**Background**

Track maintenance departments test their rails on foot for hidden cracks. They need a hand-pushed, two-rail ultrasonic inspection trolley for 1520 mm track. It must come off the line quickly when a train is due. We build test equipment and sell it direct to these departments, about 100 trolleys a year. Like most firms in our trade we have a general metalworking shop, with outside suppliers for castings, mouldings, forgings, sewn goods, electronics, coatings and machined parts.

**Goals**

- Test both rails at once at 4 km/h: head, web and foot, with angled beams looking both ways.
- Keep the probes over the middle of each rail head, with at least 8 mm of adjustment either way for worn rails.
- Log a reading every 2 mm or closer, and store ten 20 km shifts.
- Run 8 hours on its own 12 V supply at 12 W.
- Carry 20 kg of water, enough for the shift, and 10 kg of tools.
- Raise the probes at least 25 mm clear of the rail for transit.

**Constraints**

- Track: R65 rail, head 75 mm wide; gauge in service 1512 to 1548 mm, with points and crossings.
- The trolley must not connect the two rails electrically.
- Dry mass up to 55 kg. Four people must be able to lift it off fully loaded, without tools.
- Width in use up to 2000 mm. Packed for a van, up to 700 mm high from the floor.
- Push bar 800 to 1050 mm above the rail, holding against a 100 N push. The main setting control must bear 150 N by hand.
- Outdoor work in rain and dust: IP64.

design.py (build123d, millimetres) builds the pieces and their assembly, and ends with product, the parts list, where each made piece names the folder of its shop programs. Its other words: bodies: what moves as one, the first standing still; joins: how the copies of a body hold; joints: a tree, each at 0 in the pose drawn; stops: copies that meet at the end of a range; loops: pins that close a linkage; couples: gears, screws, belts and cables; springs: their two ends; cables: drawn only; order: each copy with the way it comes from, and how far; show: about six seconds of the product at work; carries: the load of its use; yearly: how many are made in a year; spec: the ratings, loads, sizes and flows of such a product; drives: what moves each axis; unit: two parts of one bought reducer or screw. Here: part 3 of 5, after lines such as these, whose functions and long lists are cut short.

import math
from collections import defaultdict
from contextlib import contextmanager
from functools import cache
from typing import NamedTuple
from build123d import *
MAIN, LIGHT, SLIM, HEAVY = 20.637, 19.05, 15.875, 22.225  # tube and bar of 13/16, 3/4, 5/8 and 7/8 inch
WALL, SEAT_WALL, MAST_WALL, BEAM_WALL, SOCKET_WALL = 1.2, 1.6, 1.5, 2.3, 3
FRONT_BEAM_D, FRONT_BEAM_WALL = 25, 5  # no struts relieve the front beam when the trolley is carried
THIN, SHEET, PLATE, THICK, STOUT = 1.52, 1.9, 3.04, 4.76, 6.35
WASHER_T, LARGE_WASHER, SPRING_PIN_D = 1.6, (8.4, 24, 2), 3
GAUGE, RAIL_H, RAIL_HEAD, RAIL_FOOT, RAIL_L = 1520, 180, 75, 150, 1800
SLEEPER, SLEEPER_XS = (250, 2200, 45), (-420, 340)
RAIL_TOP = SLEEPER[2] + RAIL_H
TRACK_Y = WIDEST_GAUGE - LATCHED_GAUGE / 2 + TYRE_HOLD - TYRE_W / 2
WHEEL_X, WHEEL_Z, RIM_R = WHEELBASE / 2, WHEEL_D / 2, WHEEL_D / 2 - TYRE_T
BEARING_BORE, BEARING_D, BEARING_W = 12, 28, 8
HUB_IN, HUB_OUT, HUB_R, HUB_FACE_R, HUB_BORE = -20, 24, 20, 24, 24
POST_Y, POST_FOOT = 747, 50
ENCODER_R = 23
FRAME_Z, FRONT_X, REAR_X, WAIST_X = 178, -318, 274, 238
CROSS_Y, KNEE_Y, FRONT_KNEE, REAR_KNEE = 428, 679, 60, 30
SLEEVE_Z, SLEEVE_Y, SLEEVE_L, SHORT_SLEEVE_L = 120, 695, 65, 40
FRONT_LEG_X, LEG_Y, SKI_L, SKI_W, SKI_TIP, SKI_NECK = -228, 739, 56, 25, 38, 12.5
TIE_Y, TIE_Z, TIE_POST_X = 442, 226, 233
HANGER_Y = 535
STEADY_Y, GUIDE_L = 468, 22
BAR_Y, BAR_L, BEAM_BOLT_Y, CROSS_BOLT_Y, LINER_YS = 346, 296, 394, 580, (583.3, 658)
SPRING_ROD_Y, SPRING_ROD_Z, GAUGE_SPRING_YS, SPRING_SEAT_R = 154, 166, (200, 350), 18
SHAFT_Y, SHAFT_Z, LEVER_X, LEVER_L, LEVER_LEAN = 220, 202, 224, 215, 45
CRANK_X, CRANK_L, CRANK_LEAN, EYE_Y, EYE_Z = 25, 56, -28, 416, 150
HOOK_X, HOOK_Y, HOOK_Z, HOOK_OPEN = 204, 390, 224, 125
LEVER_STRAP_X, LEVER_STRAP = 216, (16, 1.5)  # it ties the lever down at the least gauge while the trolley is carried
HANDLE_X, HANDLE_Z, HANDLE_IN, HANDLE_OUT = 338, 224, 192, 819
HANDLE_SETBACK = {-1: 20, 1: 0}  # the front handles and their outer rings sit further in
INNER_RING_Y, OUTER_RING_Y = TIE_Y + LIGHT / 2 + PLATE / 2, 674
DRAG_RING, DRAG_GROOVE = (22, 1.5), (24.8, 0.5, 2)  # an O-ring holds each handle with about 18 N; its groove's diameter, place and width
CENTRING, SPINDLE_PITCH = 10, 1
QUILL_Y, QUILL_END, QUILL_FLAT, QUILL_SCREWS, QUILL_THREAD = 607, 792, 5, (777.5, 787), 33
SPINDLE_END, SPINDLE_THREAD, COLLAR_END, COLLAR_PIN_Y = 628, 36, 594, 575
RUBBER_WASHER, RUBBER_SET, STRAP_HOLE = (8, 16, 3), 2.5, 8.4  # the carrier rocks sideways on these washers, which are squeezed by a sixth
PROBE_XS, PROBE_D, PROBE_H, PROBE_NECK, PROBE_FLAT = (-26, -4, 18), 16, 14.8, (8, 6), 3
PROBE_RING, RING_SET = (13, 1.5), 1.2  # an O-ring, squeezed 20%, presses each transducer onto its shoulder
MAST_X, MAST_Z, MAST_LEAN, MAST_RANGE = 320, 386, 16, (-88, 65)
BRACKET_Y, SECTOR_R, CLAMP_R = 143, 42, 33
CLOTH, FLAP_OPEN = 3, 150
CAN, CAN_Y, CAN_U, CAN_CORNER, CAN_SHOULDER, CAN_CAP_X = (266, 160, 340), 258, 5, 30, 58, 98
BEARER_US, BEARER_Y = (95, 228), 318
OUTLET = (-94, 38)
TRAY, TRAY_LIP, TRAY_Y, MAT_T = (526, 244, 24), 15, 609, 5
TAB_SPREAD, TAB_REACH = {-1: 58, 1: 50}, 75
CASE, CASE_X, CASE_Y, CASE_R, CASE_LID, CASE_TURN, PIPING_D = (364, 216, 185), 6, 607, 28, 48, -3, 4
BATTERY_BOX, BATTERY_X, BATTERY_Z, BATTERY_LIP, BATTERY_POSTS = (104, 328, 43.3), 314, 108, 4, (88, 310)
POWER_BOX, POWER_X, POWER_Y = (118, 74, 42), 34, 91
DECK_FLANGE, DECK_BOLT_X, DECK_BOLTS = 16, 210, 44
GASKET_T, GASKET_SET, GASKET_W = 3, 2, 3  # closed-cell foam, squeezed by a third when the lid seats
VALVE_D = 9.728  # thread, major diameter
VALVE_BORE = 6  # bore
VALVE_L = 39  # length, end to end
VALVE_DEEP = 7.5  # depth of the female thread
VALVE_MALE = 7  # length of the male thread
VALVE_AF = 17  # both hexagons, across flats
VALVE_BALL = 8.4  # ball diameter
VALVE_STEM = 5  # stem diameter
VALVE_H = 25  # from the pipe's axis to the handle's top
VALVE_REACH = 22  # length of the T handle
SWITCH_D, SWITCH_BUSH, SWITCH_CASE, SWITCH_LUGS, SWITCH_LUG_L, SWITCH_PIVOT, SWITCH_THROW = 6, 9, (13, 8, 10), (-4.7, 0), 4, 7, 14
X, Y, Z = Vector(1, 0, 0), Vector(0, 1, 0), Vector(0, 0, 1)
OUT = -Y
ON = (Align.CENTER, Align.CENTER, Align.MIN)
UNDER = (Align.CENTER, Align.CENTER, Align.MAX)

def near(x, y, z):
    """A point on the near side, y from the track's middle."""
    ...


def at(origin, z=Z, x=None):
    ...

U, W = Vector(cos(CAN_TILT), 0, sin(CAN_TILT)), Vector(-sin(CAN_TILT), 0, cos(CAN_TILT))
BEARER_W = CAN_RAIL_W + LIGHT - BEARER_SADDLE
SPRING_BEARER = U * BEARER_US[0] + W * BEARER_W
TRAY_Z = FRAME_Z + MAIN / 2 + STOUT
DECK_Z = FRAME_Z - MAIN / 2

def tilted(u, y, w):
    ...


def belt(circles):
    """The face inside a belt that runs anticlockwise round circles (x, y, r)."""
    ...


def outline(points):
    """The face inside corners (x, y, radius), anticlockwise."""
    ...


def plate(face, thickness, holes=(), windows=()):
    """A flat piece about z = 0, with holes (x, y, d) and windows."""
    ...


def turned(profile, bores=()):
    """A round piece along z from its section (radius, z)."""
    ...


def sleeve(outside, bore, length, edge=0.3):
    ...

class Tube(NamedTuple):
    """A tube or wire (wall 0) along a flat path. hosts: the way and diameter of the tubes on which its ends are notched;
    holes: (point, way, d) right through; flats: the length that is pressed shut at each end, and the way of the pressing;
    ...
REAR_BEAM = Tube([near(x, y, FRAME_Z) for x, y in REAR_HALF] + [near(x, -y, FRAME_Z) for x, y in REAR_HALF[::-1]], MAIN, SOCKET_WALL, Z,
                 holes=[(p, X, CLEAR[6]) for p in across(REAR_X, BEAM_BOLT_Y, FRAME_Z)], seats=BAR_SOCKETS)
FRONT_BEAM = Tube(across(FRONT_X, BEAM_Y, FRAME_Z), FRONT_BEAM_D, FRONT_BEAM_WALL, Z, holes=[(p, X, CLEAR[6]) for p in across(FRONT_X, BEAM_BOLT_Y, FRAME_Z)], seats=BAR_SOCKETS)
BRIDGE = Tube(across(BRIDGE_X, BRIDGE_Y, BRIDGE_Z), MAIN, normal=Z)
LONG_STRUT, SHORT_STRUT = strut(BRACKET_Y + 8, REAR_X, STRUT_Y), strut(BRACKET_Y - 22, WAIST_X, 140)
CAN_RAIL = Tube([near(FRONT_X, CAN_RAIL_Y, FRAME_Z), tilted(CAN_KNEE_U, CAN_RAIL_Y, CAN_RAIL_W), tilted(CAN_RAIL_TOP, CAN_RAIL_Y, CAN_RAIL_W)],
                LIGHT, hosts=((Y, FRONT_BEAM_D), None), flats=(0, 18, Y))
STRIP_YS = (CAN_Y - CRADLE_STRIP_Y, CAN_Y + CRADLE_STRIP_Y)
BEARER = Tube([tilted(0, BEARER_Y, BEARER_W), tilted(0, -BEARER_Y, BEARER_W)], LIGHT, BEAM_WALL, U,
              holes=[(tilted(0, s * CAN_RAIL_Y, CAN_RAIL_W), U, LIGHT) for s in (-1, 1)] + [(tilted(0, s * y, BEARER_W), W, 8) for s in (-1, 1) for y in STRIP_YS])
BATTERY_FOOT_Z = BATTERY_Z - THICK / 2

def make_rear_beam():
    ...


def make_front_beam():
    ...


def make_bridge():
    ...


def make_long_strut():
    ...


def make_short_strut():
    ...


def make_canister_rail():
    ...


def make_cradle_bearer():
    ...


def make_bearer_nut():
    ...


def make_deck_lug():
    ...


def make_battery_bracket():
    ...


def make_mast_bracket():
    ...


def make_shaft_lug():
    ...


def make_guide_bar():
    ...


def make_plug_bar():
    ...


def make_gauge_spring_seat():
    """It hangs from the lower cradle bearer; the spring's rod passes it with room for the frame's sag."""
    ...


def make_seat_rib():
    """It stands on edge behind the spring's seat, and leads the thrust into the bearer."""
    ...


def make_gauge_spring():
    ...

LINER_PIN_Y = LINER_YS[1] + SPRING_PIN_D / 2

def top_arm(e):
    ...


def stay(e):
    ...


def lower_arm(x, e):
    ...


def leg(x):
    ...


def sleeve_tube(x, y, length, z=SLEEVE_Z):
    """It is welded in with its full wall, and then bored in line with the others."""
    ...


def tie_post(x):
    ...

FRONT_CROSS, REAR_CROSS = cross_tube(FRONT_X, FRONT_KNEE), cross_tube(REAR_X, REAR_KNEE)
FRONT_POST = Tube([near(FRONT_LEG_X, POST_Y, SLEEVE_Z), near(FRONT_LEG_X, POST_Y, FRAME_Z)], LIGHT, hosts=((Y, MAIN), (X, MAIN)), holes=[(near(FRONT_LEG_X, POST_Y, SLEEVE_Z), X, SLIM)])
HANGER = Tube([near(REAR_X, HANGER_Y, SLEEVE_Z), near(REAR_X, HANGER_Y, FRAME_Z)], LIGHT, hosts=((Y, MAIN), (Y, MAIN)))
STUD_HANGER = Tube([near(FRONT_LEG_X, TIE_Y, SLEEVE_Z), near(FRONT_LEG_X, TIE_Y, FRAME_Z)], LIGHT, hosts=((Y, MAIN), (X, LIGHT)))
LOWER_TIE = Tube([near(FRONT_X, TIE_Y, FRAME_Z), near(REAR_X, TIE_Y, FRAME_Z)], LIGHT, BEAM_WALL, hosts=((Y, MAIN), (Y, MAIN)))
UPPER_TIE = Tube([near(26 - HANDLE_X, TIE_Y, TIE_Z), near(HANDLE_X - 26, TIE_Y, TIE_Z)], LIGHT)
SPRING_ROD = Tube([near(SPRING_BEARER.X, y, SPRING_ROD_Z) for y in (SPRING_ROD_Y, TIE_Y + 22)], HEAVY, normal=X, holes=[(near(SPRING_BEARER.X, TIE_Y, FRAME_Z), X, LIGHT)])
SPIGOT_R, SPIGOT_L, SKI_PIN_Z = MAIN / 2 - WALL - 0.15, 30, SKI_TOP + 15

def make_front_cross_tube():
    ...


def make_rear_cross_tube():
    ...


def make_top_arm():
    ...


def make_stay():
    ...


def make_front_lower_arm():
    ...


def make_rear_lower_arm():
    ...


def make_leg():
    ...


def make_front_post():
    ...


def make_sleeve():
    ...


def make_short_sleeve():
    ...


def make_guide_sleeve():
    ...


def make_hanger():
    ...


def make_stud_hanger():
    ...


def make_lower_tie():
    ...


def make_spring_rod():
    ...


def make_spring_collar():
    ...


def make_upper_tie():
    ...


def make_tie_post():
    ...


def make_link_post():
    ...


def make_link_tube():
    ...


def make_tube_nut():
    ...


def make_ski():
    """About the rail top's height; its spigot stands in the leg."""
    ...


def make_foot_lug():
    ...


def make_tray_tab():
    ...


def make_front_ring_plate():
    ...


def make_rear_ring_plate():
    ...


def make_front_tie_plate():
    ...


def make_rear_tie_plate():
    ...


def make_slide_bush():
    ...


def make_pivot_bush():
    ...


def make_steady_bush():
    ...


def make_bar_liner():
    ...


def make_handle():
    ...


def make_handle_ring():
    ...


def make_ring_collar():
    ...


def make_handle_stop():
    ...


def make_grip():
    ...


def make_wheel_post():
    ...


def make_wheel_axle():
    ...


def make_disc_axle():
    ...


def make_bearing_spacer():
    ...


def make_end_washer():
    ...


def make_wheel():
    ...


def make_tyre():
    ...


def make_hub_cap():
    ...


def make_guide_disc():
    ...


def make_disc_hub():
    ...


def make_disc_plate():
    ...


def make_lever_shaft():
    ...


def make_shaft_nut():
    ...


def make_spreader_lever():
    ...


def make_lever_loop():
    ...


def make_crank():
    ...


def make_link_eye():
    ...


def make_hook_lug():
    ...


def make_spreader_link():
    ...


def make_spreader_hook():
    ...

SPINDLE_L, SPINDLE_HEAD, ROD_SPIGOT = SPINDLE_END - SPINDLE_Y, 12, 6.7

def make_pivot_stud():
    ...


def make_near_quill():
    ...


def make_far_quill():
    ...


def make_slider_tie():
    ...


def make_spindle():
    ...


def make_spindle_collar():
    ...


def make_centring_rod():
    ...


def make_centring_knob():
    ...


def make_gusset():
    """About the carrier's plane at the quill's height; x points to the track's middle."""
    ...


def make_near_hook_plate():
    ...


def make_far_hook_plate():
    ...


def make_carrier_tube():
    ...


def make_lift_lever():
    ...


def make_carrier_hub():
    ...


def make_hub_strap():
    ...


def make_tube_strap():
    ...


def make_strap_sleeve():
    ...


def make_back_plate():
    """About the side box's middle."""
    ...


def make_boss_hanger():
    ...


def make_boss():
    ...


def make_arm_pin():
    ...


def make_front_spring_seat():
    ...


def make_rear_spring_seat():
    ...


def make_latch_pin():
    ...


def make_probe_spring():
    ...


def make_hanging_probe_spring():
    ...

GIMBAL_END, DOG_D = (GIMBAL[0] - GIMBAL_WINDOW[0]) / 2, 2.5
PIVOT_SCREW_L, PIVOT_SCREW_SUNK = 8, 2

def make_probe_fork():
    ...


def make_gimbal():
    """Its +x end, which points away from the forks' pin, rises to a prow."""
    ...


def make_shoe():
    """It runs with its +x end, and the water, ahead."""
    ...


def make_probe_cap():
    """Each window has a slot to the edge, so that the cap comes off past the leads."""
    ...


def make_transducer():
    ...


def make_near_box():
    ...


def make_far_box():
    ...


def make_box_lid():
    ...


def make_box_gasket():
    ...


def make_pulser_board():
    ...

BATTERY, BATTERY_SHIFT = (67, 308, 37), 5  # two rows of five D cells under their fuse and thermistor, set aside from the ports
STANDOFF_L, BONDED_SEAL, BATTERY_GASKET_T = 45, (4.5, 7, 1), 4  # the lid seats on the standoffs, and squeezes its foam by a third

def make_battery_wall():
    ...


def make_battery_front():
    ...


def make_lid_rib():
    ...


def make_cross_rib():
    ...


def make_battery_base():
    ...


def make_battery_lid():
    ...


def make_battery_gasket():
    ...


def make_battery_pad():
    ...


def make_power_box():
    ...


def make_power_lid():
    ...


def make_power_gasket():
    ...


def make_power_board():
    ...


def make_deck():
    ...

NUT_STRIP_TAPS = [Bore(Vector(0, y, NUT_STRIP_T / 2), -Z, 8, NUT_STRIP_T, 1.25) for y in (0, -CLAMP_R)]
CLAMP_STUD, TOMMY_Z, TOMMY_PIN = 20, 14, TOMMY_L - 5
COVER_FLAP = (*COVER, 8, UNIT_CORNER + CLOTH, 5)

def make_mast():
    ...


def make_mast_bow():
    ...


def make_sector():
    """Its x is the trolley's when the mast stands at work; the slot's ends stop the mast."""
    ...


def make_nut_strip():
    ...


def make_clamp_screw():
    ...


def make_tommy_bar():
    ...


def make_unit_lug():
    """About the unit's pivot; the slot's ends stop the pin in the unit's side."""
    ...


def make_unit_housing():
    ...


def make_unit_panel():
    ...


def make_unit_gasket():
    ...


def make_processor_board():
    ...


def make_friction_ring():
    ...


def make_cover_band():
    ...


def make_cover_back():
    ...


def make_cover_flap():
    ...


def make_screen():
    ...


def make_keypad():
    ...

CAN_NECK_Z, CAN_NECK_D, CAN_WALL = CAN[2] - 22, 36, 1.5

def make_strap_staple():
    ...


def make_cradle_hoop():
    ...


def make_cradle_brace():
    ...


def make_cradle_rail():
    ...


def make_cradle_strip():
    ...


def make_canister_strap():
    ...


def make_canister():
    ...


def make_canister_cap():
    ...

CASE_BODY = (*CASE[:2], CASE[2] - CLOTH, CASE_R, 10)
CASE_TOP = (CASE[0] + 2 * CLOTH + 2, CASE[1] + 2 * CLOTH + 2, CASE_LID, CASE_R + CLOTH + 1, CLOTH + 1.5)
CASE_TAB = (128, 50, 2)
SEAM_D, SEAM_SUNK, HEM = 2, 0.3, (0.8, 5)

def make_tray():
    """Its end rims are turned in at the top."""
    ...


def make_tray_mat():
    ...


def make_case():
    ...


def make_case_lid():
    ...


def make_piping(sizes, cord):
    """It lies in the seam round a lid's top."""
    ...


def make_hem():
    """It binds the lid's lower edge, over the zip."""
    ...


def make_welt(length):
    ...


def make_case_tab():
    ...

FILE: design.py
def make_buckle():
    with BuildPart() as buckle:
        Box(22, CASE_TAB[1] + 10, 8)
        fillet(buckle.edges().filter_by(Axis.Z), 3)
        Box(30, CASE_TAB[1] + 0.2, CASE_TAB[2], mode=Mode.SUBTRACT)
        with GridLocations(9, 1, 2, 1):
            Box(5, CASE_TAB[1] + 0.2, 8, mode=Mode.SUBTRACT)
    return buckle.part


# ================================================================ Standard parts and units

PITCH = {3: 0.5, 4: 0.7, 5: 0.8, 6: 1, 8: 1.25, 10: 1.5}
HEXAGON = {3: (5.5, 2), 4: (7, 2.8), 5: (8, 3.5), 6: (10, 4), 8: (13, 5.3), 10: (16, 6.4)}  # across flats, head height
LOCK_NUT = {4: (3.2, 5), 5: (4.7, 6.2), 6: (5.2, 7), 8: (6.8, 9.2), 10: (8.4, 11.4)}  # hexagon and whole height
SOCKET_HEAD = {3: (5.5, 3, 2.5), 4: (7, 4, 3), 5: (8.5, 5, 4)}  # diameter, height, key
BUTTON_HEAD = {3: (5.7, 1.65, 2), 4: (7.6, 2.2, 2.5), 5: (9.5, 2.75, 3)}
WASHER = {6: (6.4, 12, WASHER_T), 8: (8.4, 16, WASHER_T)}
THIN_NUT = {5: 2.5, 6: 3}
SHOULDER = {4: (3, 4, 7, 3, 2), 6: (5, 9.5, 10, 4.5, 3), 8: (6, 11, 13, 5.5, 4), 10: (8, 13, 16, 7, 5)}  # thread, its length, head diameter and height, key
STANDOFF_AF, STANDOFF_THREAD = 7, 10
VALVE_PITCH = 0.907  # G1/8
BARB_L, PLUG_REACH, TRUNK_PLUG_L, GLAND_L, CABLE_D = 18, 37, 30, 22, 5
SCREEN_PIN = 2.3
TEE, TEE_AXIS, TEE_REACH, NEEDLE_X = (36, 12, 16), 10, 30, 11


def hexagon(flats, height, z=0):
    with BuildPart() as part:
        with BuildSketch(Plane.XY.offset(z)):
            RegularPolygon(flats / 2, 6, major_radius=False)
        extrude(amount=height)
    return part.part


def joined(*shapes, less=()):
    with BuildPart() as part:
        for shape in shapes:
            add(shape)
        for shape in less:
            add(shape, mode=Mode.SUBTRACT)
    return part.part


def rod(d, low, high):
    return Solid.make_cylinder(d / 2, high - low, Plane.XY.offset(low))


def make_bolt(d, length):
    return joined(hexagon(*HEXAGON[d]), rod(d, -length, 0))


def make_cap_screw(d, length):
    head, height, key = SOCKET_HEAD[d]
    return joined(rod(head, 0, height), rod(d, -length, 0), less=[hexagon(key, height / 2, height / 2)])


def make_button_screw(d, length):
    head, height, key = BUTTON_HEAD[d]
    shape = turned([(0, -length), (d / 2, -length), (d / 2, 0), (head / 2, 0), (head / 2, 0.15 * height), (0.38 * head, 0.7 * height), (0.26 * head, height), (0, height)])
    return joined(shape, less=[hexagon(key, 0.6 * height, 0.4 * height)])


def make_lock_nut(d):
    return joined(hexagon(HEXAGON[d][0], LOCK_NUT[d][0]), rod(0.88 * HEXAGON[d][0], 0, LOCK_NUT[d][1]), less=[rod(d, 0, LOCK_NUT[d][1])])


def make_thin_nut(d):
    return joined(hexagon(HEXAGON[d][0], THIN_NUT[d]), less=[rod(d, 0, THIN_NUT[d])])


def make_set_screw(length):
    return joined(rod(5, -length, 0), less=[hexagon(2.5, 3, -3)])


def make_pivot_screw():
    return joined(rod(4, PIVOT_SCREW_SUNK - GIMBAL_END, 0), rod(DOG_D, -PIVOT_SCREW_L, 0), less=[hexagon(2, 2.5, -2.5)])


def make_spring_pin(length):
    """About its middle."""
    r, end = SPRING_PIN_D / 2, length / 2
    with BuildPart() as pin:
        add(turned([(r - 0.6, -end), (r - 0.3, -end), (r, 0.6 - end), (r, end - 0.6), (r - 0.3, end), (r - 0.6, end)]))
        with Locations((r, 0, 0)):
            Box(2 * r, 0.36, length, mode=Mode.SUBTRACT)
    return pin.part


def make_o_ring(bore, cord):
    with BuildPart() as o_ring:
        Torus((bore + cord) / 2, cord / 2)
    return o_ring.part

def make_tube_plug(d, wall=WALL):
    """Its ribs bend back in the tube."""
    tip, root = d / 2 - wall + 0.03, d / 2 - wall - 1.2
    ribs = [p for z in (-9.6, -7.2, -4.8, -2.4) for p in ((root, z), (tip, z), (tip, z + 0.9), (root, z + 0.9))]
    return turned([(0, 0), (root - 1.2, 0), (root - 1.2, -11), (root, -11), *ribs, (root, 0), (d / 2, 0), (d / 2, 2), (d / 2 - 1, 3), (0, 3)])


def make_washer(bore, outside, thickness):
    return joined(rod(outside, 0, thickness), less=[rod(bore, 0, thickness)])


def make_shoulder_screw(d, length):
    """Its origin is on the face that its shoulder seats on."""
    thread, thread_l, head, height, key = SHOULDER[d]
    return joined(rod(thread, -thread_l, 0), rod(d, 0, length), rod(head, length, length + height), less=[hexagon(key, height / 2, length + height / 2)])


def make_inner_ring():
    return turned(sleeve(17.1, BEARING_BORE, BEARING_W))


def make_outer_ring():
    return turned(sleeve(BEARING_D, 17.7, BEARING_W))


def make_standoff():
    with BuildPart() as standoff:
        Cylinder(0.59 * STANDOFF_AF, STANDOFF_L, align=ON)
        chamfer(standoff.edges().filter_by(GeomType.CIRCLE), 0.08 * STANDOFF_AF)
        with BuildSketch():
            RegularPolygon(STANDOFF_AF / 2, 6, major_radius=False, rotation=30)
        extrude(amount=STANDOFF_L, mode=Mode.INTERSECT)
        with Locations((0, 0, 0), (0, 0, STANDOFF_L - STANDOFF_THREAD)):
            Cylinder(2, STANDOFF_THREAD, align=ON, mode=Mode.SUBTRACT)
    return standoff.part


def make_gland():
    return joined(rod(12, -8, 5.5), hexagon(15, 3.5), turned([(0, 5.5), (8.3, 5.5), (8.3, 16), (6, 22), (0, 22)]), less=[rod(6.5, -8, 22)])


def make_vent():
    return joined(rod(12, -8, 0), hexagon(15, 3), rod(15, 3, 6), less=[rod(6, -8, 4.5)])


def make_capped_socket():
    return joined(rod(12, -8, 0), hexagon(15, 3.5), rod(14, 3.5, 16), rod(5, -12, -8))


def make_gland_nut():
    return joined(hexagon(15, 3), less=[rod(12, 0, 3)])


def make_socket_nut():
    return joined(hexagon(13, 4), less=[rod(8, 0, 4)])


def make_switch_body():
    with BuildPart() as body:
        Box(*SWITCH_CASE, align=UNDER)
        Cylinder(SWITCH_D / 2, SWITCH_BUSH, align=ON)
        with Locations(*[(x, 0, -SWITCH_CASE[2]) for x in SWITCH_LUGS]):
            Box(0.8, 2, SWITCH_LUG_L, align=UNDER)
        add(rod(4.4, SWITCH_PIVOT - 2.4, SWITCH_BUSH), mode=Mode.SUBTRACT)
    return body.part


def make_switch_lever():
    return joined(Solid.make_sphere(2.15), turned([(0, 0), (1, 0), (1.5, 11), (1, 12.5), (0, 12.5)]))


def make_switch_nut():
    return joined(hexagon(10, 3.2), less=[rod(SWITCH_D, 0, 3.2)])


def make_probe_socket():
    """Inside the box it has a solder pin for the core and one on its shell for the screen."""
    return joined(rod(2, -10, -7), Pos(SCREEN_PIN, 0) * rod(1, -10, -7), rod(6, -7, 8), hexagon(9, 3))


def make_probe_plug():
    return turned([(0, 8), (3, 8), (3, 3), (6.5, 3), (6.5, 12), (5, 13), (5, 20), (5.8, 21), (5.8, 26), (4.8, 28), (3.2, PLUG_REACH), (0, PLUG_REACH)])


def make_socket_cap():
    return turned([(0, 8), (3, 8), (3, 3), (4.5, 3), (4.5, 9.5), (3.5, 10.5), (0, 10.5)])


def make_trunk_socket():
    return joined(rod(8, -7, 9), hexagon(11, 3))


def make_trunk_plug():
    return turned([(0, 9), (4, 9), (4, 3), (5.5, 3), (5.5, 10), (4, 12), (3.2, TRUNK_PLUG_L), (0, TRUNK_PLUG_L)])


def make_encoder_ring():
    return turned(sleeve(2 * ENCODER_R + 6, 2 * HUB_R + 0.1, 6))


def make_encoder_reader():
    """Its origin is on the post's inner side."""
    return joined(rod(8, POST_Y - HEAVY / 2 - TRACK_Y - HUB_IN + 0.8, 6), hexagon(12, 4), rod(6, 6, 10))


def make_battery():
    with BuildPart() as battery:
        Box(*BATTERY, align=ON)
        fillet(battery.edges().filter_by(Axis.Y), 12)
    return battery.part


def barb(thread, depth, flats):
    teeth = [p for z in (7, 10.7, 14.3) for p in ((2, z), (2.4, z))]
    tail = turned([(1.25, -depth), (thread / 2, -depth), (thread / 2, 4), (2, 4), *teeth, (1.9, BARB_L), (1.25, BARB_L)])
    return joined(tail, hexagon(flats, 4), less=[rod(2.5, -depth, BARB_L)])


def make_shoe_barb():
    return barb(5, 10, 8)


def make_valve_barb():
    return barb(VALVE_D, 6, 13)


def make_valve_body():
    with BuildPart() as body:
        with BuildSketch(Plane.YZ.offset(VALVE_MALE - VALVE_L / 2)):
            Circle(VALVE_AF / 2 - 0.5)
        extrude(amount=VALVE_L - VALVE_MALE - 1)
        with BuildSketch(Plane.YZ.offset(VALVE_L / 2)):
            RegularPolygon(VALVE_AF / 2, 6, major_radius=False)
        extrude(amount=-VALVE_DEEP - 2)
        with BuildSketch(Plane.YZ.offset(VALVE_MALE - VALVE_L / 2)):  # a second hexagon, to screw the male end in
            RegularPolygon(VALVE_AF / 2, 6, major_radius=False)
        extrude(amount=5)
        with BuildSketch(Plane.YZ.offset(-VALVE_L / 2)):
            Circle(VALVE_D / 2)
        extrude(amount=VALVE_MALE + 1)
        chamfer(body.edges().group_by(Axis.X)[0], 0.06 * VALVE_D)
        Cylinder(VALVE_STEM / 2 + 2.5, 0.62 * VALVE_H, align=(Align.CENTER, Align.CENTER, Align.MIN))  # the stem's neck
        with Locations(Rotation(0, 90, 0)):
            Cylinder(VALVE_BORE / 2, VALVE_L, mode=Mode.SUBTRACT)
        with Locations(Location(((VALVE_L - VALVE_DEEP) / 2, 0, 0), (0, 90, 0))):
            Cylinder(VALVE_D / 2, VALVE_DEEP, mode=Mode.SUBTRACT)
        Sphere(VALVE_BALL / 2 + 0.15, mode=Mode.SUBTRACT)
        Cylinder(VALVE_STEM / 2 + 0.1, VALVE_H, align=(Align.CENTER, Align.CENTER, Align.MIN), mode=Mode.SUBTRACT)
    return body.part


def make_valve_handle():
    low = 0.62 * VALVE_H + 0.3
    with BuildPart() as handle:
        Sphere(VALVE_BALL / 2)
        Cylinder(VALVE_STEM / 2, low + 1, align=(Align.CENTER, Align.CENTER, Align.MIN))
        with Locations(Rotation(0, 90, 0)):
            Cylinder(VALVE_BORE / 2, VALVE_L, mode=Mode.SUBTRACT)
        with BuildSketch(Plane.XY.offset(low)):
            Circle(VALVE_STEM / 2 + 2.5)
            SlotOverall(VALVE_REACH, 5.5)
        extrude(amount=VALVE_H - low)
        fillet(handle.faces().sort_by(Axis.Z)[-1].edges(), 0.8)
        with Locations((0, 0, VALVE_H)):  # the screw that holds it on the stem
            Cylinder(2.2, 2.4, mode=Mode.SUBTRACT)
            with Locations((0, 0, -0.7)):
                Cylinder(2, 1.2)
                Box(2.6, 0.6, 1.4, mode=Mode.SUBTRACT)
    return handle.part


def make_hose_tee():
    """On a stud along -z; the inlet points to +z, the outlets along x. Each outlet has a knurled screw for its needle, which is left undrawn."""
    with BuildPart() as tee:
        Box(*TEE, align=ON)
        add(rod(3, -3, 0))
        with Locations(*[at((s * NEEDLE_X, TEE[1] / 2, TEE_AXIS), Y) for s in (-1, 1)]):
            add(joined(rod(6, 0, 6), rod(10, 6, 12)))
        for radius, mode in ((2.2, Mode.ADD), (1.25, Mode.SUBTRACT)):
            for way, reach in ((X, TEE_REACH), (-X, TEE_REACH), (Z, BARB_L)):
                with Locations(at((0, 0, TEE_AXIS), way)):
                    Cylinder(radius, reach, align=ON, mode=mode)
    return tee.part


def make_star_knob():
    with BuildPart() as knob:
        with BuildSketch(Plane.XY.offset(8)) as star:
            Circle(12.5)
            with PolarLocations(14, 7):
                Circle(3.8, mode=Mode.SUBTRACT)
            fillet(star.vertices(), 1.5)
        extrude(amount=8)
        Cylinder(6, 8, align=ON)
        Cylinder(2.5, 9, align=ON, mode=Mode.SUBTRACT)
    return knob.part


def make_cable_tie(d, reach, bundle):
    """Round a tube of diameter d and a bundle of cables, which lies at reach on its +x side."""
    with BuildPart() as tie:
        with BuildSketch():
            add(belt([(0, 0, d / 2 + 1.3), (reach, 0, bundle / 2 + 1.3)]))
            with Locations((-d / 2 - 3, 0)):
                Rectangle(5, 7)
            add(belt([(0, 0, d / 2), (reach, 0, bundle / 2)]), mode=Mode.SUBTRACT)
        extrude(amount=4, both=True)
    return tie.part


def make_lever_strap():
    """It is drawn put away, round the near carriage's two ties; x points from the lower to the upper."""
    width, thickness = LEVER_STRAP
    outside, inside = (belt([(0, 0, LIGHT / 2 + t), (TIE_Z - FRAME_Z, 0, LIGHT / 2 + t)]) for t in (thickness, 0))
    return plate(outside, width, windows=[inside])


def make_rail():
    head, foot = RAIL_HEAD / 2, RAIL_FOOT / 2
    half = [(foot, -RAIL_H, 2), (foot, 10 - RAIL_H, 4), (8, 25 - RAIL_H, 18), (8, -42, 8), (head, -34, 3), (head, 0, 12)]
    with BuildPart() as rail:
        with BuildSketch(Plane.YZ):
            add(outline(half + [(-y, z, r) for y, z, r in half[::-1]]))
        extrude(amount=RAIL_L / 2, both=True)
    return rail.part


def make_sleeper():
    with BuildPart() as sleeper:
        Box(*SLEEPER, align=ON)
    return sleeper.part


# ================================================================ List of pieces

STEEL, STAINLESS, ALUMINIUM, SHEET_ALUMINIUM, ACETAL = "mild steel S235", "stainless steel 304", "aluminium 6061-T6", "aluminium 5052-H32", "acetal (POM)"
TUBE_STEEL, ALLOY_STEEL = "structural steel S355", "alloy steel 42CrMo4"
ORANGE, GREY, ZINC, YELLOW_ZINC, BLACK, WHITE = "#f56f0c paint", "#a9a698 paint", "zinc steel", "#b9a44a zinc steel", "black plastic", "#f4f1e6 plastic"
RUBBER, FABRIC = "black rubber", "#1c1b1a fabric"
PIECES, MAKERS, MIRRORS = {}, {}, {}


def made(material, finish, mirror, *makers):
    """mirror: the piece's own axis along which it is symmetric, so that the far side can use it too."""
    for make in makers:
        folder = make.__name__.removeprefix("make_")
        name = folder.replace("_", " ").capitalize()
        PIECES[name], MAKERS[name], MIRRORS[name] = {"folder": folder, "material": material, "finish": finish}, make, mirror


def bought(name, sold_as, make, *sizes, mirror="y", **facts):
    PIECES[name], MAKERS[name], MIRRORS[name] = {"bought": sold_as, **facts}, lambda: make(*sizes), mirror
    return name


def thread(male, d, pitch, start, end):
    start, end = [[0, 0, p] if isinstance(p, (int, float)) else list(p) for p in (start, end)]
    return {"male": male, "d": d, "pitch": pitch, "from": start, "to": end}


def bolt(d, length):
    return bought(f"Bolt M{d}x{length}", f"ISO4017 M{d}x{length}", make_bolt, d, length, finish=YELLOW_ZINC if d == 10 else ZINC)


def cap_screw(d, length):
    return bought(f"Cap screw M{d}x{length}", f"ISO4762 M{d}x{length}", make_cap_screw, d, length, finish=ZINC)


def button(d, length):
    return bought(f"Button screw M{d}x{length}", f"ISO7380 M{d}x{length} A2", make_button_screw, d, length, material=STAINLESS, finish="stainless steel")


def nut(d):
    return bought(f"Lock nut M{d}", f"ISO10511 M{d}", make_lock_nut, d, finish=ZINC)


def washer(d):
    return bought(f"Washer M{d}", f"ISO7089 M{d}", make_washer, *WASHER[d], finish=ZINC)


def thin_nut(d):
    return bought(f"Thin nut M{d}", f"ISO4035 M{d}", make_thin_nut, d, finish=ZINC)


def set_screw(length):
    return bought(f"Set screw M5x{length}", f"ISO4026 M5x{length}", make_set_screw, length, finish=ZINC)


def spring_pin(length):
    return bought(f"Spring pin 3x{length}", f"slotted spring pin ISO 8752 3 x {length}", make_spring_pin, length, material="spring steel", finish=ZINC, grams=round(length / 30, 1))


def plug_ends(spec, copy, shift=Location(), name=None):
    sold_as = f"ribbed tube plug for {spec.d:.1f} x {math.floor(spec.wall)} to {math.ceil(spec.wall)}"
    name = bought(name or f"Tube plug {spec.d:.0f}", sold_as, make_tube_plug, spec.d, spec.wall, material="LDPE", finish="#f56f0c plastic", grams=1.5)
    for end, other in (spec.path, spec.path[::-1]):
        fit(name, shift * at(end, (end - other).normalized()), travel=15, press=copy)


def shoulder_screw(d, length):
    size, reach = SHOULDER[d][:2]
    # The spreader link's, of 6 mm, may reach 300 MPa
    grade, material, finish = (", class 12.9", ALLOY_STEEL, "blackened steel") if d == 6 else ("", STAINLESS, "stainless steel")
    return bought(f"Shoulder screw {d}x{length}", f"shoulder screw {d} x {length}, M{size}, hexagon socket{grade}", make_shoulder_screw, d, length,
                  material=material, finish=finish, threads=[thread(True, size, PITCH[size], 0, -reach)])


made(TUBE_STEEL, ORANGE, "z", make_rear_beam, make_front_beam, make_bridge, make_long_strut, make_short_strut, make_canister_rail, make_cradle_bearer,
     make_front_cross_tube, make_rear_cross_tube, make_top_arm, make_stay, make_front_lower_arm, make_rear_lower_arm, make_leg, make_front_post, make_sleeve, make_short_sleeve, make_guide_sleeve,
     make_hanger, make_stud_hanger, make_lower_tie, make_spring_rod, make_upper_tie, make_tie_post, make_link_post, make_link_tube, make_handle, make_lever_shaft, make_spreader_lever, make_slider_tie,
     make_centring_rod, make_carrier_tube, make_lift_lever, make_carrier_hub, make_mast, make_mast_bow)
made(STEEL, ORANGE, "z", make_mast_bracket, make_shaft_lug, make_foot_lug, make_tray_tab, make_front_ring_plate, make_rear_ring_plate, make_front_tie_plate, make_rear_tie_plate,
     make_lever_loop, make_deck_lug, make_gauge_spring_seat, make_seat_rib, make_spring_collar, make_crank, make_link_eye, make_hook_lug, make_spreader_link, make_gusset, make_hub_strap, make_tube_strap, make_back_plate, make_boss_hanger,
     make_front_spring_seat, make_rear_spring_seat, make_unit_lug)
made(STEEL, ORANGE, "y", make_battery_bracket, make_tube_nut, make_shaft_nut, make_bearer_nut, make_spindle_collar, make_boss)
made(TUBE_STEEL, ORANGE, "y", make_wheel_post, make_wheel_axle, make_disc_axle, make_near_quill, make_far_quill)
made(STAINLESS, ORANGE, "y", make_spindle)
made(ALLOY_STEEL, "chrome", "y", make_guide_bar, make_plug_bar)
made(ALLOY_STEEL, ZINC, "y", make_clamp_screw, make_tommy_bar)
made("stainless steel 420", "stainless steel", "y", make_pivot_stud, make_arm_pin)
made(STAINLESS, "stainless steel", "y", make_strap_sleeve)
made(STEEL, ZINC, "y", make_bearing_spacer, make_end_washer)
made("brass C360", "brass", "y", make_steady_bush)
made("PTFE", WHITE, "y", make_bar_liner)
made(STEEL, ZINC, "z", make_spreader_hook, make_near_hook_plate, make_far_hook_plate, make_sector, make_nut_strip)
made(STEEL, "#7d7446 zinc steel", "z", make_cradle_hoop, make_cradle_brace, make_cradle_rail, make_cradle_strip, make_strap_staple)
made(STEEL, YELLOW_ZINC, "y", make_probe_fork)
made(STAINLESS, "stainless steel", "z", make_probe_cap)
made("brass C360", "#6b5424 brass", "y", make_gimbal)
made(STAINLESS, "stainless steel", "y", make_gauge_spring, make_probe_spring, make_hanging_probe_spring)
made(ALUMINIUM, "aluminium", "y", make_wheel, make_hub_cap, make_disc_hub, make_handle_stop)
made(ALUMINIUM, "aluminium", "x", make_near_box, make_far_box)
made(ALUMINIUM, GREY, "y", make_power_box, make_unit_housing)
made(SHEET_ALUMINIUM, GREY, "z", make_box_lid, make_battery_wall, make_battery_front, make_lid_rib, make_cross_rib, make_battery_base, make_battery_lid, make_power_lid, make_deck, make_unit_panel)
made(SHEET_ALUMINIUM, "aluminium", "y", make_tray)
made(SHEET_ALUMINIUM, "#3c382c paint", "z", make_disc_plate)
made(ACETAL, BLACK, "y", make_pivot_bush, make_handle_ring, make_ring_collar, make_centring_knob, make_friction_ring, make_ski)
made(ACETAL, WHITE, "y", make_latch_pin)
made(ACETAL, "#e4dcb4 plastic", "y", make_guide_disc)
made(ACETAL, "#4a3a1c plastic", "y", make_shoe)
made("rubber NR", RUBBER, "y", make_tyre)
made("rubber EPDM", "#45423a rubber", "z", make_tray_mat)
made("foam", "black foam", "z", make_battery_pad, make_box_gasket, make_battery_gasket, make_power_gasket, make_unit_gasket)
made("fabric", FABRIC, "y", make_case, make_case_lid, make_cover_band, make_cover_back, make_cover_flap, make_canister_strap)
made("fabric", FABRIC, "z", make_case_tab)
made("FR4", "green plastic", "y", make_pulser_board, make_power_board, make_processor_board)
PIECES["Spindle"]["threads"] = [thread(True, 10, SPINDLE_PITCH, SPINDLE_L - SPINDLE_THREAD, SPINDLE_L)]
PIECES["Near quill"]["threads"] = PIECES["Far quill"]["threads"] = [thread(False, 10, SPINDLE_PITCH, 0, QUILL_THREAD)]
PIECES["Clamp screw"]["threads"] = [thread(True, 8, PITCH[8], 0, -CLAMP_STUD)]
PIECES["Nut strip"]["threads"] = [thread(False, 8, PITCH[8], b.start, b.start + b.way * b.depth) for b in NUT_STRIP_TAPS]

BRASS = {"material": "brass", "finish": "brass"}
VALVE, ENCODER = "mini ball valve G1/8, male to female, T handle, 15 bar", "magnetic encoder, 64-pole ring 52 x 40 x 6 and M8 reader, quadrature, 512 steps a turn, 5 to 24 V, NPN open-collector outputs"
SWITCH = "sealed miniature toggle switch, on-off, 5 A 28 V, M6x0.75 bush"
bought("Rail", "rail R65", make_rail, material=STEEL, finish="blackened steel", prop=True)
bought("Sleeper", "timber sleeper", make_sleeper, material="pine", finish="#1e1a14 paint", prop=True)
bought("Bearing inner ring", "BEARING 6001", make_inner_ring)
bought("Bearing outer ring", "BEARING 6001", make_outer_ring)
bought("Slide bush", "flanged composite bush 5/8 x 23/32 x 5/8 inch, PTFE-lined", make_slide_bush, material="steel with bronze and PTFE lining", finish="tin-plated steel", grams=9)
bought("Lever cap", f"ribbed tube plug for {LIGHT:.1f} x 1 to 2", make_tube_plug, LIGHT, material="LDPE", finish=WHITE, grams=1.5)
bought("Drag ring", "ORING {}x{}".format(*DRAG_RING), make_o_ring, *DRAG_RING, material="rubber NBR")
bought("Rubber washer", "rubber washer {} x {} x {}, EPDM 70 Shore A".format(*RUBBER_WASHER), make_washer, *RUBBER_WASHER, material="rubber EPDM", finish=RUBBER, grams=0.5)
bought("Bonded seal", "bonded seal M4, {} x {} x {}, nitrile".format(*BONDED_SEAL), make_washer, *BONDED_SEAL, material=STEEL, finish=ZINC, grams=0.2)
bought("Large washer M8", "large washer ISO 7093 M8, {} x {} x {}".format(*LARGE_WASHER), make_washer, *LARGE_WASHER, material=STEEL, finish=ZINC, grams=6)
bought("Probe ring", "ORING {}x{}".format(*PROBE_RING), make_o_ring, *PROBE_RING, material="rubber NBR")
bought("Pivot screw", "self-locking set screw with dog point and nylon patch, ISO 4028 M4x8 A2", make_pivot_screw, material=STAINLESS, finish="stainless steel", grams=0.6,
       threads=[thread(True, 4, 0.7, 0, PIVOT_SCREW_SUNK - GIMBAL_END)])
bought("Sealing screw", "button screw M4x10 A2 with an O-ring under its head", make_button_screw, 4, 10, material=STAINLESS, finish="stainless steel", grams=1.3, threads=[thread(True, 4, 0.7, 0, -10)])
bought("Vent", "membrane vent M12x1.5 for air and sound, IP67", make_vent, material="PA6", finish=BLACK, grams=2, threads=[thread(True, 12, 1.5, 0, -8)])
bought("Charging socket", "keyed panel socket M12x1.5 with cap, 3 pins, 30 V 4 A, IP67", make_capped_socket, material="PA6", finish=BLACK, grams=8, threads=[thread(True, 12, 1.5, 0, -8)])
bought("Data socket", "USB-C panel socket M12x1.5 with cap and lead, USB 2.0, IP67", make_capped_socket, material="PA6", finish=BLACK, grams=8, threads=[thread(True, 12, 1.5, 0, -8)])
bought("Phone socket", "stereo headphone socket 3.5 mm, panel M12x1.5 with cap and lead, IP67", make_capped_socket, material="PA6", finish=BLACK, grams=8, threads=[thread(True, 12, 1.5, 0, -8)])
bought("Socket nut", "ISO4035 M8x1", make_socket_nut, finish=ZINC)
bought("Nylon washer M8", "NYLON M8", make_washer, *WASHER[8])
bought("Gland", "GLAND M12", make_gland)
bought("Switch body", SWITCH, make_switch_body, material="brass", finish="nickel", grams=3.4, threads=[thread(True, SWITCH_D, 0.75, 0.5, SWITCH_BUSH)])
bought("Switch lever", SWITCH, make_switch_lever, material="brass", finish="chrome", grams=0.9)
bought("Switch nut", "ISO4035 M6x0.75", make_switch_nut)
bought("Gland nut", "lock nut M12x1.5 for cable glands", make_gland_nut, material="PA6", finish=BLACK, grams=1, threads=[thread(False, 12, 1.5, 0, 3)])
bought("Standoff", "hexagon standoff M4 x 45, female-female, 7 across flats, brass", make_standoff, **BRASS, grams=14.5,
       threads=[thread(False, 4, 0.7, 0, STANDOFF_THREAD), thread(False, 4, 0.7, STANDOFF_L, STANDOFF_L - STANDOFF_THREAD)])
bought("Grip", "ribbed rubber grip for 22 mm tube, 145 long", make_grip, material="rubber", finish="#3a382e rubber", grams=55)
bought("Battery", "NiMH battery pack 12 V 10 Ah, 10 D cells in series, with thermistor and resettable fuse", make_battery, material="PVC", finish="blue plastic", grams=1700)
bought("Probe socket", "coaxial panel socket M6x0.75, 50 ohm, 500 V", make_probe_socket, **BRASS, grams=4, threads=[thread(True, 6, 0.75, 0, -7), thread(True, 6, 0.75, 3, 8)])
bought("Probe plug", "coaxial screw plug M6x0.75 with boot, 50 ohm, 500 V", make_probe_plug, material="PA6", finish=BLACK, grams=7, threads=[thread(False, 6, 0.75, 3, 8)])
bought("Socket cap", "sealing cap M6x0.75 for coaxial sockets", make_socket_cap, material="PA6", finish=BLACK, grams=0.5, threads=[thread(False, 6, 0.75, 3, 8)])
bought("Trunk socket", "keyed M8 panel socket, 4 pins, 30 V 3 A", make_trunk_socket, **BRASS, grams=7, threads=[thread(True, 8, 1, 0, -7), thread(True, 8, 1, 3, 9)])
bought("Trunk plug", "keyed M8 cable plug, 4 pins, 30 V 3 A", make_trunk_plug, material="TPU", finish="#5d87b5 plastic", grams=8, threads=[thread(False, 8, 1, 3, 9)])
for name, beam in (("Transducer", "45 degrees"), ("Flat transducer", "70 degrees"), ("Upright transducer", "0 degrees, twin crystal with two leads"),
                   ("Skew transducer", "58 degrees, twin crystal turned 34 degrees to each side")):
    bought(name, f"ultrasonic transducer insert {PROBE_D} x {PROBE_H} with protector, 2.5 MHz, {beam}", make_transducer, material="acrylic", finish=BLACK, grams=9)
# From each shoe's tail to its nose. The front block's beams look ahead and the rear block's back: 45 at web and foot, 58 at the head's corners, 70 at its middle
PROBE_SETS = {-1: ("Transducer", "Flat transducer", "Skew transducer"), 1: ("Skew transducer", "Upright transducer", "Transducer")}
bought("Encoder ring", ENCODER, make_encoder_ring, material=STAINLESS, finish="blackened steel", grams=30)
bought("Encoder reader", ENCODER, make_encoder_reader, **BRASS, grams=14, threads=[thread(True, 8, 1, 0, -HEAVY)])
bought("Screen", "TFT display module, 7 inch, 800 x 480, serial, 5 V 2 W", make_screen, material="glass", finish="#15202b plastic", grams=180)
bought("Keypad", "self-adhesive membrane keypad, 8 keys", make_keypad, material="PET", finish="#1f8f7a plastic", grams=6)
bought("Star knob", "star knob 25, M5 threaded bush, DIN 6336", make_star_knob, material="PA6", finish=BLACK, grams=6, threads=[thread(False, 5, 0.8, 0, 9)])
bought("Canister", "canister, 10 litres, with G1/8 outlet", make_canister, material="HDPE", finish=WHITE, grams=450,
       threads=[thread(True, CAN_NECK_D, 4, (CAN_CAP_X, 0, CAN_NECK_Z + 1), (CAN_CAP_X, 0, CAN_NECK_Z + 16)), thread(False, VALVE_D, VALVE_PITCH, (*OUTLET, 0), (*OUTLET, 9))])
bought("Canister cap", "vented screw cap 36", make_canister_cap, material="PP", finish="#3a45b8 plastic", grams=9, threads=[thread(False, CAN_NECK_D, 4, 0, 15)])
bought("Valve body", VALVE, make_valve_body, material="brass", finish="nickel", grams=45,
       threads=[thread(s < 0, VALVE_D, VALVE_PITCH, (s * VALVE_L / 2, 0, 0), (s * (VALVE_L / 2 - reach), 0, 0)) for s, reach in ((-1, VALVE_MALE), (1, VALVE_DEEP))])
bought("Valve handle", VALVE, make_valve_handle, material="aluminium", finish="red paint", grams=6)
bought("Valve barb", "brass hose nipple G1/8 for hose 4 mm", make_valve_barb, **BRASS, grams=9, threads=[thread(True, VALVE_D, VALVE_PITCH, 0, -6)])
bought("Shoe barb", "brass hose nipple M5x10 for hose 4 mm", make_shoe_barb, **BRASS, grams=4, threads=[thread(True, 5, 0.8, 0, -10)])
bought("Hose tee", "two-way gang valve for hose 4 mm, a needle throttle of 3 to 150 ml/min in each branch, with M3 stud", make_hose_tee, mirror="x", **BRASS, grams=60, threads=[thread(True, 3, 0.5, 0, -3)])
bought("Piping", "fabric piping cord 4, by the metre", make_piping, CASE_TOP, PIPING_D, material="fabric", finish=FABRIC, grams=8)
bought("Cover piping", "fabric piping cord 3, by the metre", make_piping, COVER_FLAP, CLOTH, material="fabric", finish=FABRIC, grams=3)
bought("Hem", "binding tape 10, folded, by the metre", make_hem, material="fabric", finish="#2a2823 fabric", grams=4)
for name, length in (("Case welt", CASE[2] - CASE_LID - CASE_BODY[4] - 1), ("Lid welt", CASE_LID - HEM[1] - CASE_TOP[4])):
    bought(name, "fabric piping cord 2, by the metre", make_welt, length, material="fabric", finish=FABRIC, grams=round(length / 400, 1))
bought("Buckle", "slide buckle for 50 mm webbing", make_buckle, mirror="z", material=ACETAL, finish=BLACK, grams=7)
bought("Lever strap", "hook-and-loop strap 16 x 300", make_lever_strap, mirror="z", material="fabric", finish=FABRIC, grams=5, flexible=True)
ON_MAST, ON_TUBE, UNDER_BEAM = (HEAVY + CABLE_D) / 2 + 0.5, (LIGHT + CABLE_D) / 2 + 0.5, 19  # from a tube's axis to its cable's
for name, length, sizes in (("Mast tie", 140, (HEAVY, ON_MAST, CABLE_D + 1)), ("Tube tie", 120, (LIGHT, ON_TUBE, CABLE_D + 1)), ("Beam tie", 160, (MAIN, UNDER_BEAM, 10.5)),
                            ("Wide beam tie", 160, (FRONT_BEAM_D, UNDER_BEAM, 10.5))):
    bought(name, f"cable strap 8 x {length}, nylon", make_cable_tie, *sizes, mirror="z", material="PA6", finish=BLACK, grams=2, flexible=True)


# ================================================================ Assembly, in the order of work
#
# A screw without a lock nut goes in with thread locker. Studs, glands and sockets in a box's wall go in with thread sealant.
# The spindles' threads, the handles' O-rings and the spreader link's screws are greased.

NEAR, FAR = -1, 1
SIDES = {NEAR: "near", FAR: "far"}
ENDS = {-1: "front", 1: "rear"}
CARRIAGE_BODY = {NEAR: "near carriage", FAR: "frame"}
SPRUNG = CARRIAGE_BODY[NEAR]


def swing(point, axis, angle):
    return Pos(point) * Location((0, 0, 0), axis, angle) * Pos(-point)


def heading(location, way):
    return (Location((0, 0, 0), location.orientation) * Pos(way)).position


def listed(vector):
    return [round(v, 4) + 0.0 for v in vector]


class Trolley:
    """Takes down each copy as it is fitted: its place, its body, its joins and its step."""

    def __init__(self):
        self.places, self.bodies, self.where, self.owner = defaultdict(list), defaultdict(list), {}, {}
        self.steps, self.joins, self.joints, self.stops, self.couples, self.loops, self.springs, self.cables = ([] for _ in range(8))
        self.side, self.pose, self.body = NEAR, Location(), "track"

    @contextmanager
    def now(self, side=None, pose=None, body=None):
        before = self.side, self.pose, self.body
        self.side, self.pose, self.body = side or self.side, self.pose * (pose or Location()), body or self.body
        yield
        self.side, self.pose, self.body = before

    @contextmanager
    def aside(self, name, way, travel, on=None):
        """What is fitted meanwhile is built as a group, which then comes from that way."""
        outer, self.steps = self.steps, []
        name = f"{name} {len(self.where)}"
        yield
        self.steps = [*outer, {"group": name, "steps": self.steps}, {"put": ["@" + name], "from": listed(heading(on, way)) if on else self.way(way), "travel": travel}]

    def sided(self, v):
        return Vector(v.X, v.Y * -self.side, v.Z)

    def way(self, v):
        return listed(heading(self.pose, self.sided(v.normalized())))

    def spot(self, point):
        return listed((self.pose * Pos(self.sided(point))).position + Z * RAIL_TOP)

    def place(self, location, mirror="y"):
        if self.side == FAR:
            plane = Plane(location)
            location = at(self.sided(plane.origin), self.sided(plane.z_dir) * (-1 if mirror == "z" else 1), self.sided(plane.x_dir) * (-1 if mirror == "x" else 1))
        return Pos(0, 0, RAIL_TOP) * self.pose * location

    def fit(self, name, place, way=None, travel=40, on=None, body=None, how=None, together=False, **joins):
        """It comes from way, or along its own z. on: a placed frame in which place and way are given."""
        place = place.place if isinstance(place, Tube) else place
        world = on * place if on else self.place(place, MIRRORS[name])
        self.places[name].append(world)
        copy = f"{name}-{len(self.places[name])}"
        self.where[copy], self.owner[copy] = world, body or self.body
        self.bodies[body or self.body].append(copy)
        self.joins += [[copy, other, kind] for kind, others in joins.items() for other in ([others] if isinstance(others, str) else others)]
        way = listed(heading(world, Z)) if way is None else listed(heading(on, way)) if on else self.way(way)
        if together:
            self.steps[-1]["put"].append(copy)
        else:
            self.steps.append({"put": [copy], **({"in_place": how} if how else {"from": way, "travel": travel})})
        return copy

    def joint(self, name, kind, on, point, axis, span=None, moves=None, **facts):
        self.joints.append({"name": name, "type": kind, "on": on, "moves": moves or name, "at": self.spot(point), "axis": self.way(axis), **({"range": list(span)} if span else {}), **facts})

    def stop(self, joint, value, *between):
        self.stops.append({"joint": joint, "at": value, "between": list(between)})

    def spring(self, copy, first, second):
        ends = [listed((self.where[copy] * Pos(0, 0, z)).position) for z in (0, shape(copy.rpartition("-")[0]).bounding_box().max.Z)]
        self.springs.append({"copy": copy, "from": [first, ends[0]], "to": [second, ends[1]]})


@cache
def shape(name):
    return MAKERS[name]()


T = Trolley()
fit = T.fit


def crosswise(x, y, z, way=X):
    """The place of a plate that stands square to Y on the near side."""
    return at(near(x, y, z), OUT * way.X, way)


def lengthwise(x, y, z):
    """The place of a plate that stands square to X on the near side."""
    return at(near(x, y, z), X, Y)


def bushes(name, tube_copy, x, y, length):
    return [fit(name, at(near(x, y + length * (s > 0), SLEEVE_Z), OUT * s), travel=20, press=tube_copy) for s in (-1, 1)]


def in_rebate(height):
    return Pos(0, 0, height - GASKET_SET + GASKET_T / 2)

def cross_bolt(x, y, d=MAIN):
    """Level through a tube of the frame and the bar in it; its lock nut is done up only until it seats."""
    way, length = X * math.copysign(1, x), 30 if d == MAIN else 35
    copy = fit(bolt(6, length), at(near(x, y, FRAME_Z) + way * (d / 2), way), travel=length + 5)
    fit(nut(6), at(near(x, y, FRAME_Z) - way * (d / 2), -way), travel=12)
    return copy


def centre_frame():
    parts = defaultdict(dict)
    bridge = fit("Bridge", BRIDGE, Z)
    struts = []
    for side in SIDES:
        with T.now(side):
            parts["bracket"][side] = fit("Mast bracket", crosswise(MAST_X, BRACKET_Y - THICK / 2, MAST_Z), OUT, 60, weld=bridge)
            struts += [fit(name, spec, spec.path[0] - spec.path[1], weld=bridge) for name, spec in (("Short strut", SHORT_STRUT), ("Long strut", LONG_STRUT))]
    rear = fit("Rear beam", REAR_BEAM, Vector(-0.36, 0, -0.93), weld=struts)
    rails = []
    for side in SIDES:
        with T.now(side):
            rails.append(fit("Canister rail", CAN_RAIL, OUT, weld=parts["bracket"][side]))
    front = fit("Front beam", FRONT_BEAM, -X, weld=rails)
    parts["bearer"] = [fit("Cradle bearer", Pos(U * u) * BEARER.place, W, weld=rails) for u in BEARER_US]
    seat = fit("Gauge spring seat", crosswise(SPRING_BEARER.X, GAUGE_SPRING_YS[0] - THICK / 2, SPRING_ROD_Z), OUT, 130, weld=parts["bearer"][0])
    fit("Seat rib", lengthwise(SPRING_BEARER.X, GAUGE_SPRING_YS[0] - THICK, SPRING_BEARER.Z - LIGHT / 2), -Z, weld=[seat, parts["bearer"][0]])
    for u, bearer in zip(BEARER_US, parts["bearer"]):
        for y in (s * y for s in (-1, 1) for y in STRIP_YS):
            fit("Bearer nut", at(tilted(u, y, BEARER_W - LIGHT / 2), W), travel=22, weld=bearer)
    fit("Deck lug", at(near(DECK_BOLT_X, POWER_Y, DECK_Z + STOUT / 2)), -X, weld=rear)
    for x, d, beam in ((FRONT_X, FRONT_BEAM_D, front), (WAIST_X, MAIN, rear)):
        fit("Shaft lug", lengthwise(x + d / 2 + THICK / 2, SHAFT_Y, SHAFT_Z), X, 20, weld=beam)
    for side in SIDES:
        with T.now(side):
            fit("Battery bracket", at(near(BATTERY_X, BATTERY_POSTS[1] / 2, BATTERY_FOOT_Z)), X, weld=rear)
    for side in SIDES:
        with T.now(side):
            for x in (FRONT_X, REAR_X):
                parts["bar"][side] = fit("Guide bar" if side == NEAR else "Plug bar", at(near(x, BAR_Y, FRAME_Z), OUT), travel=70)
                cross_bolt(x, BEAM_BOLT_Y, FRONT_BEAM_D if x == FRONT_X else MAIN)
    plug_ends(BRIDGE, bridge)
    for u, bearer in zip(BEARER_US, parts["bearer"]):
        plug_ends(BEARER, bearer, Pos(U * u), "Bearer plug")
    parts["rails"], parts["struts"], parts["front beam"] = rails, struts, front
    return parts


def carriage():
    """The welded frame over one rail, with its bushes and handle rings."""
    parts = defaultdict(dict)

    def cross(e):
        spec, word = {-1: FRONT_CROSS, 1: REAR_CROSS}[e], ENDS[e].capitalize()
        parts["cross"][e] = fit(f"{word} cross tube", spec, Z)
        fit(f"{word} ring plate", crosswise(e * HANDLE_X, OUTER_RING_Y - HANDLE_SETBACK[e], HANDLE_Z, X * e), Y, 270, weld=parts["cross"][e])
        parts["tie plate"][e] = fit(f"{word} tie plate", crosswise(e * HANDLE_X, INNER_RING_Y, HANDLE_Z, X * e), Y, weld=parts["cross"][e])

    cross(1)
    lower = fit("Lower tie", LOWER_TIE, -X, weld=parts["cross"][1])
    if T.side == NEAR:
        fit("Link eye", lengthwise(CRANK_X, TIE_Y, FRAME_Z), -X, 360, weld=lower)
        spring_rod = fit("Spring rod", SPRING_ROD, -Z, weld=lower)
        fit("Spring collar", crosswise(SPRING_BEARER.X, GAUGE_SPRING_YS[1] + PLATE / 2, SPRING_ROD_Z), Y, 220, weld=spring_rod)
    with T.aside("front cross tube", -X, 60):
        cross(-1)
    T.joins.append([parts["cross"][-1], lower, "weld"])
    posts = [fit("Tie post", tie_post(e * TIE_POST_X), Z, weld=lower) for e in ENDS]
    if T.side == NEAR:
        with T.aside("upper tie", Z, 60):
            upper = fit("Upper tie", UPPER_TIE, Z, weld=[*posts, *parts["tie plate"].values()])
            fit("Hook lug", lengthwise(HOOK_X, TIE_Y, TIE_Z), X, 120, weld=upper)
    else:
        upper = fit("Upper tie", UPPER_TIE, Z, weld=[*posts, *parts["tie plate"].values()])
    for e, x in ((-1, FRONT_LEG_X), (1, REAR_X)):
        arm = fit("Top arm", top_arm(e), OUT, weld=parts["cross"][e])
        post = fit("Stay", stay(e), -Z, weld=arm)
        fit("Foot lug", at(near(e * WHEEL_X, POST_Y, POST_FOOT - THICK / 2), Z * e, X * e), -Z, weld=post)
        holds = [fit("Front post", FRONT_POST, -Z, 20, weld=arm)] if e < 0 else []
        holds.append(fit(f"{ENDS[e].capitalize()} lower arm", lower_arm(x, e), X * -e, weld=post))
        parts["sleeve"][e] = fit("Sleeve", sleeve_tube(x, SLEEVE_Y, SLEEVE_L), OUT, 80, weld=holds)
        parts["leg"][e] = fit("Leg", leg(x), -Z, weld=parts["sleeve"][e])
        for y in (TRAY_Y - TAB_SPREAD[e], TRAY_Y + TAB_SPREAD[e]):
            fit("Tray tab", at(near({-1: FRONT_X, 1: REAR_X}[e], y, TRAY_Z - STOUT / 2), Z, X * -e), Z, weld=parts["cross"][e])
    hung = {}
    for name, y, length in (("Guide sleeve", STEADY_Y, GUIDE_L), ("Short sleeve", HANGER_Y, SHORT_SLEEVE_L)):
        hanger = fit("Hanger", Pos(0, HANGER_Y - y, 0) * HANGER.place, -Z, weld=parts["cross"][1])
        hung[y] = fit(name, sleeve_tube(REAR_X, y - length / 2, length), -Z, weld=hanger)
    hanger = fit("Stud hanger", STUD_HANGER, -Z, weld=lower)
    tail_guide = fit("Guide sleeve", sleeve_tube(FRONT_LEG_X, TIE_Y - GUIDE_L / 2, GUIDE_L), -Z, weld=hanger)
    for e, x in ((-1, FRONT_LEG_X), (1, REAR_X)):
        ski = fit("Ski", at(near(x, LEG_Y, 0)), -Z)
        fit(spring_pin(20), at(near(x, LEG_Y, SKI_PIN_Z), -X), travel=25, press=[parts["leg"][e], ski])
    plug_ends(UPPER_TIE, upper)
    if T.side == NEAR:
        plug_ends(SPRING_ROD, spring_rod)
        fit("Lever strap", at(near(LEVER_STRAP_X, TIE_Y, FRAME_Z), X, Z), how="tied", tie=[upper, lower])
        T.spring(fit("Gauge spring", at(near(SPRING_BEARER.X, GAUGE_SPRING_YS[0], SPRING_ROD_Z), OUT), Y, 220), "frame", SPRUNG)
    fit("Steady bush", at(near(REAR_X, STEADY_Y - GUIDE_L / 2, SLEEVE_Z), Y), travel=20, press=hung[STEADY_Y])
    bushes("Pivot bush", hung[HANGER_Y], REAR_X, HANGER_Y - SHORT_SLEEVE_L / 2, SHORT_SLEEVE_L)
    parts["slide"] = bushes("Slide bush", parts["sleeve"][1], REAR_X, SLEEVE_Y, SLEEVE_L)
    for y, way, seat in ((TIE_Y - GUIDE_L / 2, Y, tail_guide), (SLEEVE_Y + SLEEVE_L, OUT, parts["sleeve"][-1])):
        fit("Slide bush", at(near(FRONT_LEG_X, y, SLEEVE_Z), way), travel=20, press=seat)
    for e, x in ((-1, FRONT_X), (1, REAR_X)):
        fit(spring_pin(20), at(near(x, LINER_PIN_Y, FRAME_Z), X * e), travel=25, press=parts["cross"][e])  # the bar pushes the liner against it
        fit("Bar liner", at(near(x, LINER_YS[0], FRAME_Z), OUT), Y, 240)
        fit("Slide bush", at(near(x, CROSS_Y, FRAME_Z), Y), travel=20, press=parts["cross"][e])
        for s, y in ((-1, INNER_RING_Y), (1, OUTER_RING_Y - HANDLE_SETBACK[e])):
            parts["ring"][e, s] = held = fit("Handle ring", at(near(e * HANDLE_X, y + s * PLATE / 2, HANDLE_Z), OUT * s), travel=20)
            fit("Ring collar", at(near(e * HANDLE_X, y - s * PLATE / 2, HANDLE_Z), Y * s), travel=20, snap=held)
        parts["drag"][e] = fit("Drag ring", at(near(e * HANDLE_X, y + PLATE / 2 + DRAG_GROOVE[1] + DRAG_GROOVE[2] / 2, HANDLE_Z), OUT), travel=10)
    return parts


def bearing(place, way, seat, turning):
    fit("Bearing outer ring", place, way, 25, body=turning, press=seat)
    fit("Bearing inner ring", place, together=True)
